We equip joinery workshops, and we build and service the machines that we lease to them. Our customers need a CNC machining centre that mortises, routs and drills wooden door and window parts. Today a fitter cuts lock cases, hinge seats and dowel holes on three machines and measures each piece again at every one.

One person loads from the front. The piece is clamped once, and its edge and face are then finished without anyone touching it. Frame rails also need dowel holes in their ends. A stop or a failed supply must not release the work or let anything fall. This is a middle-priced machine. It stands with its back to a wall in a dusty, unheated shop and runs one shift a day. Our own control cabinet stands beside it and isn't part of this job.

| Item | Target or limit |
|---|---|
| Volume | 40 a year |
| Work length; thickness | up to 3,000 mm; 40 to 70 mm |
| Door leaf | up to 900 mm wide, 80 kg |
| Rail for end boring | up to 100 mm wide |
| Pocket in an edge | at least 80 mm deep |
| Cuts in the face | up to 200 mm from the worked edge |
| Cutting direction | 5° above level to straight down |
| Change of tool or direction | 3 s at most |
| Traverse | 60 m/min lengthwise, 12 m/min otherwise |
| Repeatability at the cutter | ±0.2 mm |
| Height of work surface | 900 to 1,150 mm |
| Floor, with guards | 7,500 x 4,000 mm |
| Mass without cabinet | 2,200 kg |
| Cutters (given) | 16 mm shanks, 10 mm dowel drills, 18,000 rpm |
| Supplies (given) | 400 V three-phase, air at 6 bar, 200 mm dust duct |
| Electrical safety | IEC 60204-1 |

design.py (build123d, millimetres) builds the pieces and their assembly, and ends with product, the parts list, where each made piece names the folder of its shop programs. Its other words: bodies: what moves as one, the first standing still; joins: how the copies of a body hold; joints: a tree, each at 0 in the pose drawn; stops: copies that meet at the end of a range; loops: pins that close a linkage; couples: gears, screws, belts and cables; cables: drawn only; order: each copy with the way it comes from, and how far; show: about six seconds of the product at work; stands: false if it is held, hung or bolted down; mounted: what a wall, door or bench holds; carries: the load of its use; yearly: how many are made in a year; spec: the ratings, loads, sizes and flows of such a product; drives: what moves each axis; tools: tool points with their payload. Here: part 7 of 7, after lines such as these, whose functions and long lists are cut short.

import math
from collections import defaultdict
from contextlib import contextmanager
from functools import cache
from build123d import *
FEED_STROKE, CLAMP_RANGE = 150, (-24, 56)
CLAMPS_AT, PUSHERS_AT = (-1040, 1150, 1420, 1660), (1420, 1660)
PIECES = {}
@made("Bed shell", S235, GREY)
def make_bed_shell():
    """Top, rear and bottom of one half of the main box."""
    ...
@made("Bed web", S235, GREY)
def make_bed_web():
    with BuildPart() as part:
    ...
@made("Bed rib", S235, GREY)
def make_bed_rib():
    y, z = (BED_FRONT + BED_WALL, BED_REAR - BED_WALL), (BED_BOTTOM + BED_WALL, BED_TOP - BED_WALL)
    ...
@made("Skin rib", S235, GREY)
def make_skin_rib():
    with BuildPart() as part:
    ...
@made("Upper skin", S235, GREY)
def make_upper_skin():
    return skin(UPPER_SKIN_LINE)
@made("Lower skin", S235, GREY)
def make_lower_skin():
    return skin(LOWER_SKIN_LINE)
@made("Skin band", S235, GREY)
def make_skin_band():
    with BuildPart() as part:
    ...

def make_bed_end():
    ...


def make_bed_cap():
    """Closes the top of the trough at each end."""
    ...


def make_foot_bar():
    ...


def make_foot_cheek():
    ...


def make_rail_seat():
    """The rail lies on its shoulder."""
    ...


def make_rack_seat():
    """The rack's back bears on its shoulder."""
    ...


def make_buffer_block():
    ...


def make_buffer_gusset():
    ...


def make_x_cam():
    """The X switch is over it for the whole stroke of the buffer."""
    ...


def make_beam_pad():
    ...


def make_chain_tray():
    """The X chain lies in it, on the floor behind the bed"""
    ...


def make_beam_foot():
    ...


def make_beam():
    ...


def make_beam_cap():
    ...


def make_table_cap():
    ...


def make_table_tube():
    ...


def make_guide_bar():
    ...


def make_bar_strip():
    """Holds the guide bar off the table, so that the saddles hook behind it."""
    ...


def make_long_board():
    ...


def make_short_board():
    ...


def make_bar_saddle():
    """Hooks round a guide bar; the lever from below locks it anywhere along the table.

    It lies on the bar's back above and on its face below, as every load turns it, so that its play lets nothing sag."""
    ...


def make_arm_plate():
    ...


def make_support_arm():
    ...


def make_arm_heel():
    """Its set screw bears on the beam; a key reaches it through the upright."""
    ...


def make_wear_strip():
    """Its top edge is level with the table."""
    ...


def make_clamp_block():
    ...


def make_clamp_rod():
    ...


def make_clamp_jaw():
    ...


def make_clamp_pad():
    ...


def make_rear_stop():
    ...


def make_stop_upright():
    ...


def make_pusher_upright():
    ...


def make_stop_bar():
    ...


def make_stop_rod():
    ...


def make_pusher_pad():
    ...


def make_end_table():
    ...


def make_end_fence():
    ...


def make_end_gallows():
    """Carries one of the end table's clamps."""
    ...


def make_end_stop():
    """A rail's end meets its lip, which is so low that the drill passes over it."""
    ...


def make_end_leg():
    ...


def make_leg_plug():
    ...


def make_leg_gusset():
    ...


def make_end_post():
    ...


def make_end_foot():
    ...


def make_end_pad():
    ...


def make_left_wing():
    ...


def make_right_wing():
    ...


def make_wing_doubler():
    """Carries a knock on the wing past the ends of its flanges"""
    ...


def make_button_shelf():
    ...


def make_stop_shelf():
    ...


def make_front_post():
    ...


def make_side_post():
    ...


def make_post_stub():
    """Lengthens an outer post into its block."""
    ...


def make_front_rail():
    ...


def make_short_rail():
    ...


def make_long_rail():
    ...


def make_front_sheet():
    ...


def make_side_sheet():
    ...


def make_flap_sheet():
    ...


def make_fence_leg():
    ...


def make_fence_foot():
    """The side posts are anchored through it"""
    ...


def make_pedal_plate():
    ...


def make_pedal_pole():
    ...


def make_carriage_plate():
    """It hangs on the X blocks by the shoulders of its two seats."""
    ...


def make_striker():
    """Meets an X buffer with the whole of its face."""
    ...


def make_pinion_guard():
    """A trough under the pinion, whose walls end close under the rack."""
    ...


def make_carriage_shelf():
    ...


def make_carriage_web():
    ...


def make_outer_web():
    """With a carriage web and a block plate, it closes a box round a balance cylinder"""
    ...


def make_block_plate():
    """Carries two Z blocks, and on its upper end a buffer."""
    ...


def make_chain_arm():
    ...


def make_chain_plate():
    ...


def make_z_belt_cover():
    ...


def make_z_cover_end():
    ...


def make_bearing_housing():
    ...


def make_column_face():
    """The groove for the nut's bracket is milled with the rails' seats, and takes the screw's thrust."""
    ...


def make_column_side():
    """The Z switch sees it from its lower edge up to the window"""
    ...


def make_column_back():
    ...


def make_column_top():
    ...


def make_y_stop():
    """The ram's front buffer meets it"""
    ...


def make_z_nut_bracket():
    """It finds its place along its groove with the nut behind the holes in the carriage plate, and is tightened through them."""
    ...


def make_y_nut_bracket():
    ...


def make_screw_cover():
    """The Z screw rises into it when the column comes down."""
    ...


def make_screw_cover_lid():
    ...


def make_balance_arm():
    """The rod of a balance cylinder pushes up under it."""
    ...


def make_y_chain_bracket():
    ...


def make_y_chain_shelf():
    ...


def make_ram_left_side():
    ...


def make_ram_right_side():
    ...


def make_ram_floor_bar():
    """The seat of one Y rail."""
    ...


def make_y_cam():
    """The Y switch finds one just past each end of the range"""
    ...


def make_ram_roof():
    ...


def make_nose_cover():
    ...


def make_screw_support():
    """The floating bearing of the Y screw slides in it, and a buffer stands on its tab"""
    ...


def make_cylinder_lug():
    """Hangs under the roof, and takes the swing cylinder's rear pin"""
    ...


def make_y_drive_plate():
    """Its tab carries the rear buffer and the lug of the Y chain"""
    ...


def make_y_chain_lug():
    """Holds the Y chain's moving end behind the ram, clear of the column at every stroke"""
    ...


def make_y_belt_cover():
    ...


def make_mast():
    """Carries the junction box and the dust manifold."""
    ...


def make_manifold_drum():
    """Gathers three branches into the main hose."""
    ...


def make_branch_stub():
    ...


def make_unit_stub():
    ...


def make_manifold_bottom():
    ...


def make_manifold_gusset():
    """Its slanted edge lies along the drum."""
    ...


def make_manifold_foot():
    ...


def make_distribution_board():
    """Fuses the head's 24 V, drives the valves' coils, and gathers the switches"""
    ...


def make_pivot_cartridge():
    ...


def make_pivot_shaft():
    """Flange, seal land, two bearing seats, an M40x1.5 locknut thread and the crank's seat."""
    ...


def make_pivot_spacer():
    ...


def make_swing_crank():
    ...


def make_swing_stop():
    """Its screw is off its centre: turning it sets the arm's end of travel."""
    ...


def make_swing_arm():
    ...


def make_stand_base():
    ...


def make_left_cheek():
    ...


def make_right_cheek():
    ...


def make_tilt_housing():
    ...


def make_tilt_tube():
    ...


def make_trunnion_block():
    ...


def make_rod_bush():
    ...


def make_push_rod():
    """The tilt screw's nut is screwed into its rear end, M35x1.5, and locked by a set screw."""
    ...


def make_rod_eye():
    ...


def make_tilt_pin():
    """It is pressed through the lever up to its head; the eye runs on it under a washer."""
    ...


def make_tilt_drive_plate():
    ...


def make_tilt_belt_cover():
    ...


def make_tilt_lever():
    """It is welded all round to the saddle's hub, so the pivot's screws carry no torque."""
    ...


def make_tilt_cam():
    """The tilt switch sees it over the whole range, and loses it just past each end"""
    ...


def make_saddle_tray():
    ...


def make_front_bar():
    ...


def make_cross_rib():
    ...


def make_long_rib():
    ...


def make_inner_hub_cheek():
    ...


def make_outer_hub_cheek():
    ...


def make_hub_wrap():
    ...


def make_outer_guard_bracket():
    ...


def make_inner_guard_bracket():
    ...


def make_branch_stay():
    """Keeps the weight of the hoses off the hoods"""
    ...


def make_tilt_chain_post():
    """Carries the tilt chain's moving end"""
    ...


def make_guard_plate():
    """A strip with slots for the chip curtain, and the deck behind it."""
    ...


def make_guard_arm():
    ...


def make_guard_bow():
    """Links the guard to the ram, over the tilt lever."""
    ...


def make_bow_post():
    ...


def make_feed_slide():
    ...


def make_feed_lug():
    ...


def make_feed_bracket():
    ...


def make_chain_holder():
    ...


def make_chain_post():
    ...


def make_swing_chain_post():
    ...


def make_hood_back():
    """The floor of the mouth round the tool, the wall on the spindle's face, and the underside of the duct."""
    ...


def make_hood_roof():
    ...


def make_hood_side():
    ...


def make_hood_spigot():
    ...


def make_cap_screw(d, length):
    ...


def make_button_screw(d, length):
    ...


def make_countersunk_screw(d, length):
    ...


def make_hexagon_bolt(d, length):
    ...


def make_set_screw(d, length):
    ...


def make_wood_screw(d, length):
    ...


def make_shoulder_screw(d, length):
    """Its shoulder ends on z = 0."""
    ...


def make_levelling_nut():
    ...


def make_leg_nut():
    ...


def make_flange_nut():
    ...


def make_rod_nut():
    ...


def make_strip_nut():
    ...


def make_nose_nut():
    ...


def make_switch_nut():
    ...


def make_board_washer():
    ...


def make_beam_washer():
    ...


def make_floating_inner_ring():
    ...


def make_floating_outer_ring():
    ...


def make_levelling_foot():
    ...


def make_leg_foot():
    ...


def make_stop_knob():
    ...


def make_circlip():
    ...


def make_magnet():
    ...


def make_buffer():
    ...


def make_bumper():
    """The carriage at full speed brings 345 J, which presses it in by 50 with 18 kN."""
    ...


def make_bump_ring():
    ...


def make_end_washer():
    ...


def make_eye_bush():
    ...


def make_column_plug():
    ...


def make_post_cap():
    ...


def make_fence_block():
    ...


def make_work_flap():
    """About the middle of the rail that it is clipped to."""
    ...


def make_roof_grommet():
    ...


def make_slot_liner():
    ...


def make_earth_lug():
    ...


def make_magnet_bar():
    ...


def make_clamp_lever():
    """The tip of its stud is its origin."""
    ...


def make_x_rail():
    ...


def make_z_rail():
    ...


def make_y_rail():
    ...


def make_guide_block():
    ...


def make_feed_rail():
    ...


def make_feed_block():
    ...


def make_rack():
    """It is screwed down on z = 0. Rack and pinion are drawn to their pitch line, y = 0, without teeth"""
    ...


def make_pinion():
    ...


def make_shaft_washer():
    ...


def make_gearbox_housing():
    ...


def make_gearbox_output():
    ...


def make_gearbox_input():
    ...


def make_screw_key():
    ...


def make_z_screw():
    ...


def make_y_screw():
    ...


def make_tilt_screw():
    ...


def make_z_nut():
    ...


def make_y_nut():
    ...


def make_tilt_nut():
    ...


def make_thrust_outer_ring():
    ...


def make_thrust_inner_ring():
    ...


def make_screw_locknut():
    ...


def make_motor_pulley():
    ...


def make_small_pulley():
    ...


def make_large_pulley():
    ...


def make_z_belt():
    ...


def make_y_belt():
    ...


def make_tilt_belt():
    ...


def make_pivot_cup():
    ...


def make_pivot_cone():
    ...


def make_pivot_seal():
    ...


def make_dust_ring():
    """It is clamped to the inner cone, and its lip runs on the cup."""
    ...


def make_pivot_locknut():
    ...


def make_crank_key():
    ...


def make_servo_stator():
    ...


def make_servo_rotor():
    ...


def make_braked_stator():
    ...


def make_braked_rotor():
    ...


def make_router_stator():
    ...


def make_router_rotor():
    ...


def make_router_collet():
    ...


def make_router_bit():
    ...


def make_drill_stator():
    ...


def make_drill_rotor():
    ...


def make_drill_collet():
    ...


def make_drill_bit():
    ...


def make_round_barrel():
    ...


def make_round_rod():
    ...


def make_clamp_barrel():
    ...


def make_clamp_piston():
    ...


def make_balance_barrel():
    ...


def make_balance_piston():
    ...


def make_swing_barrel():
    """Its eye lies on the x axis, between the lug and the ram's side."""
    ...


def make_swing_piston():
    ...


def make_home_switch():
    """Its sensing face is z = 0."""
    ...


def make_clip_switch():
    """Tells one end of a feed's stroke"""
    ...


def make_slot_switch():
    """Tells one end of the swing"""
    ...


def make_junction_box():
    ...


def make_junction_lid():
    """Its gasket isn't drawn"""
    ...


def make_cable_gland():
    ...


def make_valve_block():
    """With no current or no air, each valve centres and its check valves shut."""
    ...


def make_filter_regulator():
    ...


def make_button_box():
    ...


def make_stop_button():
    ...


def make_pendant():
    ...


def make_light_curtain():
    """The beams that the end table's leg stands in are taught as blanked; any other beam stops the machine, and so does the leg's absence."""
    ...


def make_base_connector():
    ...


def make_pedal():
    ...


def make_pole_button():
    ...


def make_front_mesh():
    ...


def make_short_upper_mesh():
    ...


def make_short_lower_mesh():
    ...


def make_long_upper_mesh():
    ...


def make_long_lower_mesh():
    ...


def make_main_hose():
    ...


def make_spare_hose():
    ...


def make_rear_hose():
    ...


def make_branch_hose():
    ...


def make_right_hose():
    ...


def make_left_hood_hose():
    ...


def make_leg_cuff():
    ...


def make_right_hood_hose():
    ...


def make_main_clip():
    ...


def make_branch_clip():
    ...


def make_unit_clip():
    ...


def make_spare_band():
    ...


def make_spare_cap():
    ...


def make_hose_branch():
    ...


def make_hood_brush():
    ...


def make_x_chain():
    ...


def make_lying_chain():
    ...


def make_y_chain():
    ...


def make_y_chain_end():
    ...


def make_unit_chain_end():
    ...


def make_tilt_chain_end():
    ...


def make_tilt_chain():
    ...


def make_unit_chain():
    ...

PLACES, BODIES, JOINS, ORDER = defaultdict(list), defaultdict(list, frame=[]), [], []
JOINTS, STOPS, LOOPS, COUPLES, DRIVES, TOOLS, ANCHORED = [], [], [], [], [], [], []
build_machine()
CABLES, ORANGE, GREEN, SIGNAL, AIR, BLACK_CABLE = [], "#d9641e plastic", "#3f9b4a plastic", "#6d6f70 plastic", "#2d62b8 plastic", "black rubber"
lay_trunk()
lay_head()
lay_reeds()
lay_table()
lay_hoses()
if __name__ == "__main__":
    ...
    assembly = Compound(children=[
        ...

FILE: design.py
        *[place * make_bed_end() for place in PLACES["Bed end"]],  # Bed end
        *[place * make_bed_cap() for place in PLACES["Bed cap"]],  # Bed cap
        *[place * make_foot_bar() for place in PLACES["Foot bar"]],  # Foot bar
        *[place * make_foot_cheek() for place in PLACES["Foot cheek"]],  # Foot cheek
        *[place * make_rail_seat() for place in PLACES["Rail seat"]],  # Rail seat
        *[place * make_rack_seat() for place in PLACES["Rack seat"]],  # Rack seat
        *[place * make_buffer_block() for place in PLACES["Buffer block"]],  # Buffer block
        *[place * make_buffer_gusset() for place in PLACES["Buffer gusset"]],  # Buffer gusset
        *[place * make_x_cam() for place in PLACES["X cam"]],  # X cam
        *[place * make_beam_pad() for place in PLACES["Beam pad"]],  # Beam pad
        *[place * make_chain_tray() for place in PLACES["Chain tray"]],  # Chain tray
        *[place * make_beam_foot() for place in PLACES["Beam foot"]],  # Beam foot
        *[place * make_beam() for place in PLACES["Beam"]],  # Beam
        *[place * make_beam_cap() for place in PLACES["Beam cap"]],  # Beam cap
        *[place * make_table_cap() for place in PLACES["Table cap"]],  # Table cap
        *[place * make_table_tube() for place in PLACES["Table tube"]],  # Table tube
        *[place * make_guide_bar() for place in PLACES["Guide bar"]],  # Guide bar
        *[place * make_bar_strip() for place in PLACES["Bar strip"]],  # Bar strip
        *[place * make_long_board() for place in PLACES["Long board"]],  # Long board
        *[place * make_short_board() for place in PLACES["Short board"]],  # Short board
        *[place * make_bar_saddle() for place in PLACES["Bar saddle"]],  # Bar saddle
        *[place * make_arm_plate() for place in PLACES["Arm plate"]],  # Arm plate
        *[place * make_support_arm() for place in PLACES["Support arm"]],  # Support arm
        *[place * make_arm_heel() for place in PLACES["Arm heel"]],  # Arm heel
        *[place * make_wear_strip() for place in PLACES["Wear strip"]],  # Wear strip
        *[place * make_clamp_block() for place in PLACES["Clamp block"]],  # Clamp block
        *[place * make_clamp_rod() for place in PLACES["Clamp rod"]],  # Clamp rod
        *[place * make_clamp_jaw() for place in PLACES["Clamp jaw"]],  # Clamp jaw
        *[place * make_clamp_pad() for place in PLACES["Clamp pad"]],  # Clamp pad
        *[place * make_rear_stop() for place in PLACES["Rear stop"]],  # Rear stop
        *[place * make_stop_upright() for place in PLACES["Stop upright"]],  # Stop upright
        *[place * make_pusher_upright() for place in PLACES["Pusher upright"]],  # Pusher upright
        *[place * make_stop_bar() for place in PLACES["Stop bar"]],  # Stop bar
        *[place * make_stop_rod() for place in PLACES["Stop rod"]],  # Stop rod
        *[place * make_pusher_pad() for place in PLACES["Pusher pad"]],  # Pusher pad
        *[place * make_end_table() for place in PLACES["End table"]],  # End table
        *[place * make_end_fence() for place in PLACES["End fence"]],  # End fence
        *[place * make_end_gallows() for place in PLACES["End gallows"]],  # End gallows
        *[place * make_end_stop() for place in PLACES["End stop"]],  # End stop
        *[place * make_end_leg() for place in PLACES["End leg"]],  # End leg
        *[place * make_leg_plug() for place in PLACES["Leg plug"]],  # Leg plug
        *[place * make_leg_gusset() for place in PLACES["Leg gusset"]],  # Leg gusset
        *[place * make_end_post() for place in PLACES["End post"]],  # End post
        *[place * make_end_foot() for place in PLACES["End foot"]],  # End foot
        *[place * make_end_pad() for place in PLACES["End pad"]],  # End pad
        *[place * make_left_wing() for place in PLACES["Left wing"]],  # Left wing
        *[place * make_right_wing() for place in PLACES["Right wing"]],  # Right wing
        *[place * make_wing_doubler() for place in PLACES["Wing doubler"]],  # Wing doubler
        *[place * make_button_shelf() for place in PLACES["Button shelf"]],  # Button shelf
        *[place * make_stop_shelf() for place in PLACES["Stop shelf"]],  # Stop shelf
        *[place * make_front_post() for place in PLACES["Front post"]],  # Front post
        *[place * make_side_post() for place in PLACES["Side post"]],  # Side post
        *[place * make_post_stub() for place in PLACES["Post stub"]],  # Post stub
        *[place * make_front_rail() for place in PLACES["Front rail"]],  # Front rail
        *[place * make_short_rail() for place in PLACES["Short rail"]],  # Short rail
        *[place * make_long_rail() for place in PLACES["Long rail"]],  # Long rail
        *[place * make_front_sheet() for place in PLACES["Front sheet"]],  # Front sheet
        *[place * make_side_sheet() for place in PLACES["Side sheet"]],  # Side sheet
        *[place * make_flap_sheet() for place in PLACES["Flap sheet"]],  # Flap sheet
        *[place * make_fence_leg() for place in PLACES["Fence leg"]],  # Fence leg
        *[place * make_fence_foot() for place in PLACES["Fence foot"]],  # Fence foot
        *[place * make_pedal_plate() for place in PLACES["Pedal plate"]],  # Pedal plate
        *[place * make_pedal_pole() for place in PLACES["Pedal pole"]],  # Pedal pole
        *[place * make_carriage_plate() for place in PLACES["Carriage plate"]],  # Carriage plate
        *[place * make_striker() for place in PLACES["Striker"]],  # Striker
        *[place * make_pinion_guard() for place in PLACES["Pinion guard"]],  # Pinion guard
        *[place * make_carriage_shelf() for place in PLACES["Carriage shelf"]],  # Carriage shelf
        *[place * make_carriage_web() for place in PLACES["Carriage web"]],  # Carriage web
        *[place * make_outer_web() for place in PLACES["Outer web"]],  # Outer web
        *[place * make_block_plate() for place in PLACES["Block plate"]],  # Block plate
        *[place * make_chain_arm() for place in PLACES["Chain arm"]],  # Chain arm
        *[place * make_chain_plate() for place in PLACES["Chain plate"]],  # Chain plate
        *[place * make_z_belt_cover() for place in PLACES["Z belt cover"]],  # Z belt cover
        *[place * make_z_cover_end() for place in PLACES["Z cover end"]],  # Z cover end
        *[place * make_bearing_housing() for place in PLACES["Bearing housing"]],  # Bearing housing
        *[place * make_column_face() for place in PLACES["Column face"]],  # Column face

        *[place * make_column_side() for place in PLACES["Column side"]],  # Column side
        *[place * make_column_back() for place in PLACES["Column back"]],  # Column back
        *[place * make_column_top() for place in PLACES["Column top"]],  # Column top
        *[place * make_y_stop() for place in PLACES["Y stop"]],  # Y stop
        *[place * make_z_nut_bracket() for place in PLACES["Z nut bracket"]],  # Z nut bracket
        *[place * make_y_nut_bracket() for place in PLACES["Y nut bracket"]],  # Y nut bracket
        *[place * make_screw_cover() for place in PLACES["Screw cover"]],  # Screw cover
        *[place * make_screw_cover_lid() for place in PLACES["Screw cover lid"]],  # Screw cover lid
        *[place * make_balance_arm() for place in PLACES["Balance arm"]],  # Balance arm
        *[place * make_y_chain_bracket() for place in PLACES["Y chain bracket"]],  # Y chain bracket
        *[place * make_y_chain_shelf() for place in PLACES["Y chain shelf"]],  # Y chain shelf
        *[place * make_ram_left_side() for place in PLACES["Ram left side"]],  # Ram left side
        *[place * make_ram_right_side() for place in PLACES["Ram right side"]],  # Ram right side
        *[place * make_ram_floor_bar() for place in PLACES["Ram floor bar"]],  # Ram floor bar
        *[place * make_y_cam() for place in PLACES["Y cam"]],  # Y cam
        *[place * make_ram_roof() for place in PLACES["Ram roof"]],  # Ram roof
        *[place * make_nose_cover() for place in PLACES["Nose cover"]],  # Nose cover
        *[place * make_screw_support() for place in PLACES["Screw support"]],  # Screw support
        *[place * make_cylinder_lug() for place in PLACES["Cylinder lug"]],  # Cylinder lug
        *[place * make_y_drive_plate() for place in PLACES["Y drive plate"]],  # Y drive plate
        *[place * make_y_chain_lug() for place in PLACES["Y chain lug"]],  # Y chain lug
        *[place * make_y_belt_cover() for place in PLACES["Y belt cover"]],  # Y belt cover
        *[place * make_mast() for place in PLACES["Mast"]],  # Mast
        *[place * make_manifold_drum() for place in PLACES["Manifold drum"]],  # Manifold drum
        *[place * make_branch_stub() for place in PLACES["Branch stub"]],  # Branch stub
        *[place * make_unit_stub() for place in PLACES["Unit stub"]],  # Unit stub
        *[place * make_manifold_bottom() for place in PLACES["Manifold bottom"]],  # Manifold bottom
        *[place * make_manifold_gusset() for place in PLACES["Manifold gusset"]],  # Manifold gusset
        *[place * make_manifold_foot() for place in PLACES["Manifold foot"]],  # Manifold foot
        *[place * make_distribution_board() for place in PLACES["Distribution board"]],  # Distribution board
        *[place * make_pivot_cartridge() for place in PLACES["Pivot cartridge"]],  # Pivot cartridge
        *[place * make_pivot_shaft() for place in PLACES["Pivot shaft"]],  # Pivot shaft
        *[place * make_pivot_spacer() for place in PLACES["Pivot spacer"]],  # Pivot spacer
        *[place * make_swing_crank() for place in PLACES["Swing crank"]],  # Swing crank
        *[place * make_swing_stop() for place in PLACES["Swing stop"]],  # Swing stop
        *[place * make_swing_arm() for place in PLACES["Swing arm"]],  # Swing arm
        *[place * make_stand_base() for place in PLACES["Stand base"]],  # Stand base
        *[place * make_left_cheek() for place in PLACES["Left cheek"]],  # Left cheek
        *[place * make_right_cheek() for place in PLACES["Right cheek"]],  # Right cheek
        *[place * make_tilt_housing() for place in PLACES["Tilt housing"]],  # Tilt housing
        *[place * make_tilt_tube() for place in PLACES["Tilt tube"]],  # Tilt tube
        *[place * make_trunnion_block() for place in PLACES["Trunnion block"]],  # Trunnion block
        *[place * make_rod_bush() for place in PLACES["Rod bush"]],  # Rod bush
        *[place * make_push_rod() for place in PLACES["Push rod"]],  # Push rod
        *[place * make_rod_eye() for place in PLACES["Rod eye"]],  # Rod eye
        *[place * make_tilt_pin() for place in PLACES["Tilt pin"]],  # Tilt pin
        *[place * make_tilt_drive_plate() for place in PLACES["Tilt drive plate"]],  # Tilt drive plate
        *[place * make_tilt_belt_cover() for place in PLACES["Tilt belt cover"]],  # Tilt belt cover
        *[place * make_tilt_lever() for place in PLACES["Tilt lever"]],  # Tilt lever
        *[place * make_tilt_cam() for place in PLACES["Tilt cam"]],  # Tilt cam
        *[place * make_saddle_tray() for place in PLACES["Saddle tray"]],  # Saddle tray
        *[place * make_front_bar() for place in PLACES["Front bar"]],  # Front bar
        *[place * make_cross_rib() for place in PLACES["Cross rib"]],  # Cross rib
        *[place * make_long_rib() for place in PLACES["Long rib"]],  # Long rib
        *[place * make_inner_hub_cheek() for place in PLACES["Inner hub cheek"]],  # Inner hub cheek
        *[place * make_outer_hub_cheek() for place in PLACES["Outer hub cheek"]],  # Outer hub cheek
        *[place * make_hub_wrap() for place in PLACES["Hub wrap"]],  # Hub wrap
        *[place * make_outer_guard_bracket() for place in PLACES["Outer guard bracket"]],  # Outer guard bracket
        *[place * make_inner_guard_bracket() for place in PLACES["Inner guard bracket"]],  # Inner guard bracket
        *[place * make_branch_stay() for place in PLACES["Branch stay"]],  # Branch stay
        *[place * make_tilt_chain_post() for place in PLACES["Tilt chain post"]],  # Tilt chain post
        *[place * make_guard_plate() for place in PLACES["Guard plate"]],  # Guard plate
        *[place * make_guard_arm() for place in PLACES["Guard arm"]],  # Guard arm
        *[place * make_guard_bow() for place in PLACES["Guard bow"]],  # Guard bow
        *[place * make_bow_post() for place in PLACES["Bow post"]],  # Bow post
        *[place * make_feed_slide() for place in PLACES["Feed slide"]],  # Feed slide
        *[place * make_feed_lug() for place in PLACES["Feed lug"]],  # Feed lug
        *[place * make_feed_bracket() for place in PLACES["Feed bracket"]],  # Feed bracket
        *[place * make_chain_holder() for place in PLACES["Chain holder"]],  # Chain holder
        *[place * make_chain_post() for place in PLACES["Chain post"]],  # Chain post
        *[place * make_swing_chain_post() for place in PLACES["Swing chain post"]],  # Swing chain post
        *[place * make_hood_back() for place in PLACES["Hood back"]],  # Hood back
        *[place * make_hood_roof() for place in PLACES["Hood roof"]],  # Hood roof
        *[place * make_hood_side() for place in PLACES["Hood side"]],  # Hood side
        *[place * make_hood_spigot() for place in PLACES["Hood spigot"]],  # Hood spigot
        *[place * make_levelling_nut() for place in PLACES["Levelling nut"]],  # Levelling nut
        *[place * make_leg_nut() for place in PLACES["Leg nut"]],  # Leg nut
        *[place * make_flange_nut() for place in PLACES["Flange nut"]],  # Flange nut
        *[place * make_rod_nut() for place in PLACES["Rod nut"]],  # Rod nut
        *[place * make_strip_nut() for place in PLACES["Strip nut"]],  # Strip nut
        *[place * make_nose_nut() for place in PLACES["Nose nut"]],  # Nose nut
        *[place * make_switch_nut() for place in PLACES["Switch nut"]],  # Switch nut
        *[place * make_board_washer() for place in PLACES["Board washer"]],  # Board washer
        *[place * make_beam_washer() for place in PLACES["Beam washer"]],  # Beam washer
        *[place * make_floating_inner_ring() for place in PLACES["Floating inner ring"]],  # Floating inner ring
        *[place * make_floating_outer_ring() for place in PLACES["Floating outer ring"]],  # Floating outer ring
        *[place * make_levelling_foot() for place in PLACES["Levelling foot"]],  # Levelling foot
        *[place * make_leg_foot() for place in PLACES["Leg foot"]],  # Leg foot
        *[place * make_stop_knob() for place in PLACES["Stop knob"]],  # Stop knob
        *[place * make_circlip() for place in PLACES["Circlip"]],  # Circlip
        *[place * make_magnet() for place in PLACES["Magnet"]],  # Magnet
        *[place * make_buffer() for place in PLACES["Buffer"]],  # Buffer
        *[place * make_bumper() for place in PLACES["Bumper"]],  # Bumper
        *[place * make_bump_ring() for place in PLACES["Bump ring"]],  # Bump ring
        *[place * make_end_washer() for place in PLACES["End washer"]],  # End washer
        *[place * make_eye_bush() for place in PLACES["Eye bush"]],  # Eye bush
        *[place * make_column_plug() for place in PLACES["Column plug"]],  # Column plug
        *[place * make_post_cap() for place in PLACES["Post cap"]],  # Post cap
        *[place * make_fence_block() for place in PLACES["Fence block"]],  # Fence block
        *[place * make_work_flap() for place in PLACES["Work flap"]],  # Work flap
        *[place * make_roof_grommet() for place in PLACES["Roof grommet"]],  # Roof grommet
        *[place * make_slot_liner() for place in PLACES["Slot liner"]],  # Slot liner
        *[place * make_earth_lug() for place in PLACES["Earth lug"]],  # Earth lug
        *[place * make_magnet_bar() for place in PLACES["Magnet bar"]],  # Magnet bar
        *[place * make_clamp_lever() for place in PLACES["Clamp lever"]],  # Clamp lever
        *[place * make_x_rail() for place in PLACES["X rail"]],  # X rail
        *[place * make_z_rail() for place in PLACES["Z rail"]],  # Z rail
        *[place * make_y_rail() for place in PLACES["Y rail"]],  # Y rail
        *[place * make_guide_block() for place in PLACES["Guide block"]],  # Guide block
        *[place * make_feed_rail() for place in PLACES["Feed rail"]],  # Feed rail
        *[place * make_feed_block() for place in PLACES["Feed block"]],  # Feed block
        *[place * make_rack() for place in PLACES["Rack"]],  # Rack
        *[place * make_pinion() for place in PLACES["Pinion"]],  # Pinion
        *[place * make_shaft_washer() for place in PLACES["Shaft washer"]],  # Shaft washer
        *[place * make_gearbox_housing() for place in PLACES["Gearbox housing"]],  # Gearbox housing
        *[place * make_gearbox_output() for place in PLACES["Gearbox output"]],  # Gearbox output
        *[place * make_gearbox_input() for place in PLACES["Gearbox input"]],  # Gearbox input
        *[place * make_screw_key() for place in PLACES["Screw key"]],  # Screw key
        *[place * make_z_screw() for place in PLACES["Z screw"]],  # Z screw
        *[place * make_y_screw() for place in PLACES["Y screw"]],  # Y screw
        *[place * make_tilt_screw() for place in PLACES["Tilt screw"]],  # Tilt screw
        *[place * make_z_nut() for place in PLACES["Z nut"]],  # Z nut
        *[place * make_y_nut() for place in PLACES["Y nut"]],  # Y nut
        *[place * make_tilt_nut() for place in PLACES["Tilt nut"]],  # Tilt nut
        *[place * make_thrust_outer_ring() for place in PLACES["Thrust outer ring"]],  # Thrust outer ring
        *[place * make_thrust_inner_ring() for place in PLACES["Thrust inner ring"]],  # Thrust inner ring
        *[place * make_screw_locknut() for place in PLACES["Screw locknut"]],  # Screw locknut
        *[place * make_motor_pulley() for place in PLACES["Motor pulley"]],  # Motor pulley
        *[place * make_small_pulley() for place in PLACES["Small pulley"]],  # Small pulley
        *[place * make_large_pulley() for place in PLACES["Large pulley"]],  # Large pulley
        *[place * make_z_belt() for place in PLACES["Z belt"]],  # Z belt
        *[place * make_y_belt() for place in PLACES["Y belt"]],  # Y belt
        *[place * make_tilt_belt() for place in PLACES["Tilt belt"]],  # Tilt belt
        *[place * make_pivot_cup() for place in PLACES["Pivot cup"]],  # Pivot cup
        *[place * make_pivot_cone() for place in PLACES["Pivot cone"]],  # Pivot cone
        *[place * make_pivot_seal() for place in PLACES["Pivot seal"]],  # Pivot seal
        *[place * make_dust_ring() for place in PLACES["Dust ring"]],  # Dust ring
        *[place * make_pivot_locknut() for place in PLACES["Pivot locknut"]],  # Pivot locknut
        *[place * make_crank_key() for place in PLACES["Crank key"]],  # Crank key
        *[place * make_servo_stator() for place in PLACES["Servo stator"]],  # Servo stator
        *[place * make_servo_rotor() for place in PLACES["Servo rotor"]],  # Servo rotor
        *[place * make_braked_stator() for place in PLACES["Braked stator"]],  # Braked stator
        *[place * make_braked_rotor() for place in PLACES["Braked rotor"]],  # Braked rotor
        *[place * make_router_stator() for place in PLACES["Router stator"]],  # Router stator
        *[place * make_router_rotor() for place in PLACES["Router rotor"]],  # Router rotor
        *[place * make_router_collet() for place in PLACES["Router collet"]],  # Router collet
        *[place * make_router_bit() for place in PLACES["Router bit"]],  # Router bit
        *[place * make_drill_stator() for place in PLACES["Drill stator"]],  # Drill stator
        *[place * make_drill_rotor() for place in PLACES["Drill rotor"]],  # Drill rotor
        *[place * make_drill_collet() for place in PLACES["Drill collet"]],  # Drill collet
        *[place * make_drill_bit() for place in PLACES["Drill bit"]],  # Drill bit
        *[place * make_round_barrel() for place in PLACES["Round barrel"]],  # Round barrel
        *[place * make_round_rod() for place in PLACES["Round rod"]],  # Round rod
        *[place * make_clamp_barrel() for place in PLACES["Clamp barrel"]],  # Clamp barrel
        *[place * make_clamp_piston() for place in PLACES["Clamp piston"]],  # Clamp piston
        *[place * make_balance_barrel() for place in PLACES["Balance barrel"]],  # Balance barrel
        *[place * make_balance_piston() for place in PLACES["Balance piston"]],  # Balance piston
        *[place * make_swing_barrel() for place in PLACES["Swing barrel"]],  # Swing barrel
        *[place * make_swing_piston() for place in PLACES["Swing piston"]],  # Swing piston
        *[place * make_home_switch() for place in PLACES["Home switch"]],  # Home switch
        *[place * make_clip_switch() for place in PLACES["Clip switch"]],  # Clip switch
        *[place * make_slot_switch() for place in PLACES["Slot switch"]],  # Slot switch
        *[place * make_junction_box() for place in PLACES["Junction box"]],  # Junction box
        *[place * make_junction_lid() for place in PLACES["Junction lid"]],  # Junction lid
        *[place * make_cable_gland() for place in PLACES["Cable gland"]],  # Cable gland
        *[place * make_valve_block() for place in PLACES["Valve block"]],  # Valve block
        *[place * make_filter_regulator() for place in PLACES["Filter regulator"]],  # Filter regulator
        *[place * make_button_box() for place in PLACES["Button box"]],  # Button box
        *[place * make_stop_button() for place in PLACES["Stop button"]],  # Stop button
        *[place * make_pendant() for place in PLACES["Pendant"]],  # Pendant
        *[place * make_light_curtain() for place in PLACES["Light curtain"]],  # Light curtain
        *[place * make_base_connector() for place in PLACES["Base connector"]],  # Base connector
        *[place * make_pedal() for place in PLACES["Pedal"]],  # Pedal
        *[place * make_pole_button() for place in PLACES["Pole button"]],  # Pole button
        *[place * make_front_mesh() for place in PLACES["Front mesh"]],  # Front mesh
        *[place * make_short_upper_mesh() for place in PLACES["Short upper mesh"]],  # Short upper mesh
        *[place * make_short_lower_mesh() for place in PLACES["Short lower mesh"]],  # Short lower mesh
        *[place * make_long_upper_mesh() for place in PLACES["Long upper mesh"]],  # Long upper mesh
        *[place * make_long_lower_mesh() for place in PLACES["Long lower mesh"]],  # Long lower mesh
        *[place * make_main_hose() for place in PLACES["Main hose"]],  # Main hose
        *[place * make_spare_hose() for place in PLACES["Spare hose"]],  # Spare hose
        *[place * make_rear_hose() for place in PLACES["Rear hose"]],  # Rear hose
        *[place * make_branch_hose() for place in PLACES["Branch hose"]],  # Branch hose
        *[place * make_right_hose() for place in PLACES["Right hose"]],  # Right hose
        *[place * make_left_hood_hose() for place in PLACES["Left hood hose"]],  # Left hood hose
        *[place * make_leg_cuff() for place in PLACES["Leg cuff"]],  # Leg cuff
        *[place * make_right_hood_hose() for place in PLACES["Right hood hose"]],  # Right hood hose
        *[place * make_main_clip() for place in PLACES["Main clip"]],  # Main clip
        *[place * make_branch_clip() for place in PLACES["Branch clip"]],  # Branch clip
        *[place * make_unit_clip() for place in PLACES["Unit clip"]],  # Unit clip
        *[place * make_spare_band() for place in PLACES["Spare band"]],  # Spare band
        *[place * make_spare_cap() for place in PLACES["Spare cap"]],  # Spare cap
        *[place * make_hose_branch() for place in PLACES["Hose branch"]],  # Hose branch
        *[place * make_hood_brush() for place in PLACES["Hood brush"]],  # Hood brush
        *[place * make_x_chain() for place in PLACES["X chain"]],  # X chain
        *[place * make_lying_chain() for place in PLACES["Lying chain"]],  # Lying chain
        *[place * make_y_chain() for place in PLACES["Y chain"]],  # Y chain
        *[place * make_y_chain_end() for place in PLACES["Y chain end"]],  # Y chain end
        *[place * make_unit_chain_end() for place in PLACES["Unit chain end"]],  # Unit chain end
        *[place * make_tilt_chain_end() for place in PLACES["Tilt chain end"]],  # Tilt chain end
        *[place * make_tilt_chain() for place in PLACES["Tilt chain"]],  # Tilt chain
        *[place * make_unit_chain() for place in PLACES["Unit chain"]],  # Unit chain
        *[place * make_cap_screw(6, 25) for place in PLACES["Cap screw M6x25"]],  # Cap screw M6x25
        *[place * make_cap_screw(6, 30) for place in PLACES["Cap screw M6x30"]],  # Cap screw M6x30
        *[place * make_countersunk_screw(6, 35) for place in PLACES["Countersunk screw M6x35"]],  # Countersunk screw M6x35
        *[place * make_cap_screw(8, 110) for place in PLACES["Cap screw M8x110"]],  # Cap screw M8x110
        *[place * make_cap_screw(6, 20) for place in PLACES["Cap screw M6x20"]],  # Cap screw M6x20
        *[place * make_countersunk_screw(8, 20) for place in PLACES["Countersunk screw M8x20"]],  # Countersunk screw M8x20
        *[place * make_button_screw(5, 10) for place in PLACES["Button screw M5x10"]],  # Button screw M5x10
        *[place * make_cap_screw(8, 20) for place in PLACES["Cap screw M8x20"]],  # Cap screw M8x20
        *[place * make_cap_screw(8, 35) for place in PLACES["Cap screw M8x35"]],  # Cap screw M8x35
        *[place * make_cap_screw(8, 25) for place in PLACES["Cap screw M8x25"]],  # Cap screw M8x25
        *[place * make_set_screw(5, 8) for place in PLACES["Set screw M5x8"]],  # Set screw M5x8
        *[place * make_cap_screw(8, 40) for place in PLACES["Cap screw M8x40"]],  # Cap screw M8x40
        *[place * make_shoulder_screw(16, 100) for place in PLACES["Shoulder screw 16x100"]],  # Shoulder screw 16x100
        *[place * make_shoulder_screw(16, 40) for place in PLACES["Shoulder screw 16x40"]],  # Shoulder screw 16x40
        *[place * make_button_screw(6, 10) for place in PLACES["Button screw M6x10"]],  # Button screw M6x10
        *[place * make_cap_screw(8, 75) for place in PLACES["Cap screw M8x75"]],  # Cap screw M8x75
        *[place * make_set_screw(5, 6) for place in PLACES["Set screw M5x6"]],  # Set screw M5x6
        *[place * make_shoulder_screw(12, 12) for place in PLACES["Shoulder screw 12x12"]],  # Shoulder screw 12x12
        *[place * make_hexagon_bolt(8, 20) for place in PLACES["Hexagon bolt M8x20"]],  # Hexagon bolt M8x20
        *[place * make_shoulder_screw(10, 10) for place in PLACES["Shoulder screw 10x10"]],  # Shoulder screw 10x10
        *[place * make_cap_screw(5, 25) for place in PLACES["Cap screw M5x25"]],  # Cap screw M5x25
        *[place * make_cap_screw(5, 12) for place in PLACES["Cap screw M5x12"]],  # Cap screw M5x12
        *[place * make_cap_screw(3, 8) for place in PLACES["Cap screw M3x8"]],  # Cap screw M3x8
        *[place * make_cap_screw(4, 20) for place in PLACES["Cap screw M4x20"]],  # Cap screw M4x20
        *[place * make_hexagon_bolt(8, 16) for place in PLACES["Hexagon bolt M8x16"]],  # Hexagon bolt M8x16
        *[place * make_cap_screw(6, 16) for place in PLACES["Cap screw M6x16"]],  # Cap screw M6x16
        *[place * make_countersunk_screw(6, 16) for place in PLACES["Countersunk screw M6x16"]],  # Countersunk screw M6x16
        *[place * make_cap_screw(5, 20) for place in PLACES["Cap screw M5x20"]],  # Cap screw M5x20
        *[place * make_button_screw(4, 10) for place in PLACES["Button screw M4x10"]],  # Button screw M4x10
        *[place * make_button_screw(4, 12) for place in PLACES["Button screw M4x12"]],  # Button screw M4x12
        *[place * make_cap_screw(6, 12) for place in PLACES["Cap screw M6x12"]],  # Cap screw M6x12
        *[place * make_cap_screw(10, 55) for place in PLACES["Cap screw M10x55"]],  # Cap screw M10x55
        *[place * make_cap_screw(8, 30) for place in PLACES["Cap screw M8x30"]],  # Cap screw M8x30
        *[place * make_hexagon_bolt(10, 25) for place in PLACES["Hexagon bolt M10x25"]],  # Hexagon bolt M10x25
        *[place * make_countersunk_screw(8, 30) for place in PLACES["Countersunk screw M8x30"]],  # Countersunk screw M8x30
        *[place * make_hexagon_bolt(10, 20) for place in PLACES["Hexagon bolt M10x20"]],  # Hexagon bolt M10x20
        *[place * make_countersunk_screw(6, 25) for place in PLACES["Countersunk screw M6x25"]],  # Countersunk screw M6x25
        *[place * make_cap_screw(6, 60) for place in PLACES["Cap screw M6x60"]],  # Cap screw M6x60
        *[place * make_countersunk_screw(8, 25) for place in PLACES["Countersunk screw M8x25"]],  # Countersunk screw M8x25
        *[place * make_wood_screw(4, 25) for place in PLACES["Wood screw 4x25"]],  # Wood screw 4x25
        *[place * make_cap_screw(6, 70) for place in PLACES["Cap screw M6x70"]],  # Cap screw M6x70
        *[place * make_hexagon_bolt(8, 12) for place in PLACES["Hexagon bolt M8x12"]],  # Hexagon bolt M8x12
        *[place * make_button_screw(5, 16) for place in PLACES["Button screw M5x16"]],  # Button screw M5x16
        *[place * make_button_screw(5, 12) for place in PLACES["Button screw M5x12"]],  # Button screw M5x12
        *[place * make_set_screw(8, 16) for place in PLACES["Set screw M8x16"]],  # Set screw M8x16
        *[place * make_set_screw(5, 12) for place in PLACES["Set screw M5x12"]],  # Set screw M5x12
    ])

CLAMPS = {f"clamp {n}": CLAMP_RANGE[0] for n in range(1, len(CLAMPS_AT) + 1)}

product = {
    "name": "CNC woodworking machining centre",
    "yearly": 40,
    "pieces": PIECES,
    "bodies": dict(BODIES),
    # Every screw of a moving link goes in with thread locker, which isn't listed as a join
    "joins": JOINS,
    "joints": JOINTS,
    "stops": STOPS,
    "loops": LOOPS,
    "couples": COUPLES,
    "drives": DRIVES,
    "tools": TOOLS,                                                  # the payload is the cutter; the work lies on the table
    # The supplies all come from the cabinet (400 V, 3 phases, 25.5 A) through the base connector.
    # 560 V link, four servo drives of 6 A (18 A peak) with a braking resistor of 47 ohms: an orange 4 x 2.5 mm2 cable to each of the X, Z, Y and tilt motors.
    #   The Z and tilt cables carry a pair for the brake, from a 24 V, 1 A output of their drive. A green cable brings back each resolver.
    # 380 V, 300 Hz, an inverter of 9 A with its own braking resistor and four contactors: an orange 4 x 2.5 mm2 cable to each spindle, which has a thermal switch.
    # 24 V, 5 A, always on: black cables reach the X, Z and Y switches, the pressure switch, the light curtain, the button boxes and the pedal with its button.
    #   The grey 25-core cable feeds the distribution board's switch side (fused 0.5 A), and brings back the tilt switch and the ten reed switches.
    # 24 V, 2 A, through the safety relay: the same cable feeds the board's valve side (fused 1 A), and calls each of the ten coils.
    # Stop circuit, category 1 (IEC 60204-1): the right wing's stop button, the cabinet's own at the left, and the light curtain reach a safety relay.
    #   At once it orders the drives and the inverter to brake, and takes the 24 V off the head's valves, which lock the feeds and the swing where they are.
    #   At peak torque X stands in 0.3 s and 170 mm, Y, Z and tilt in 0.05 s, a spindle in 1 s. After 1.5 s the brakes drop and the contactors open.
    #   It is reset, and the cycle started, only from the button boxes, which lie outside the beams.
    # Loading: the valves of the clamps and pushers have two coils and keep their place; only the stop buttons take their 24 V, not the curtain.
    #   So the pedal clamps and its button releases while one stands in the beams with the head dead, and no stop lets go of the work.
    # Interlocks: an axis moves only when the reed switches show each feed and the swing at the end that was called,
    #   and a cut begins only when the pressure switch of the clamps' line has closed. Under 5 bar at the inlet, or at an axis's switch, the drives brake.
    # Earth: a green and yellow wire from the connector to a stud on the bed; the fourth core of each motor cable earths its link.
    # Air, 6 bar: the filter regulator feeds the connector; blue tubes reach the valve block, the balance cylinders, clamps and pushers.
    # The isolator, the breakers, the clamps' and pushers' valves with their check valves and pressure switch, and the balance regulator are in the cabinet;
    #   the shop's air line to the filter regulator isn't drawn
    "cables": CABLES,
    "order": ORDER,
    "show": [{"move": {"x": 900, "z": -250, **CLAMPS}, "seconds": 1.2},
             {"move": {"y": -200, "feed 3": FEED_STROKE, "spindle 3": 1440}, "seconds": 0.8},
             {"move": {"x": 1050, "spindle 3": 3600}, "seconds": 0.6, "steady": True},
             {"move": {"y": 0, "feed 3": 0, "z": 0}, "seconds": 0.7},
             {"move": {"tilt": 90, "swing": 90, "y": -460}, "seconds": 1.3},
             {"move": {"z": -60, "feed 1": FEED_STROKE, "spindle 1": 1440}, "seconds": 0.6},
             {"move": {"x": -800, "spindle 1": 5760}, "seconds": 1.5, "steady": True}],
    "carries": [{"on": ["Long board-1", "Long board-2"], "newtons": 1000}, {"on": ["Wear strip-1", "Wear strip-2"], "newtons": 500}],
    "stands": False,
    "mounted": ANCHORED,
    "spec": {"grams": 1900000, "volts": 400},
}
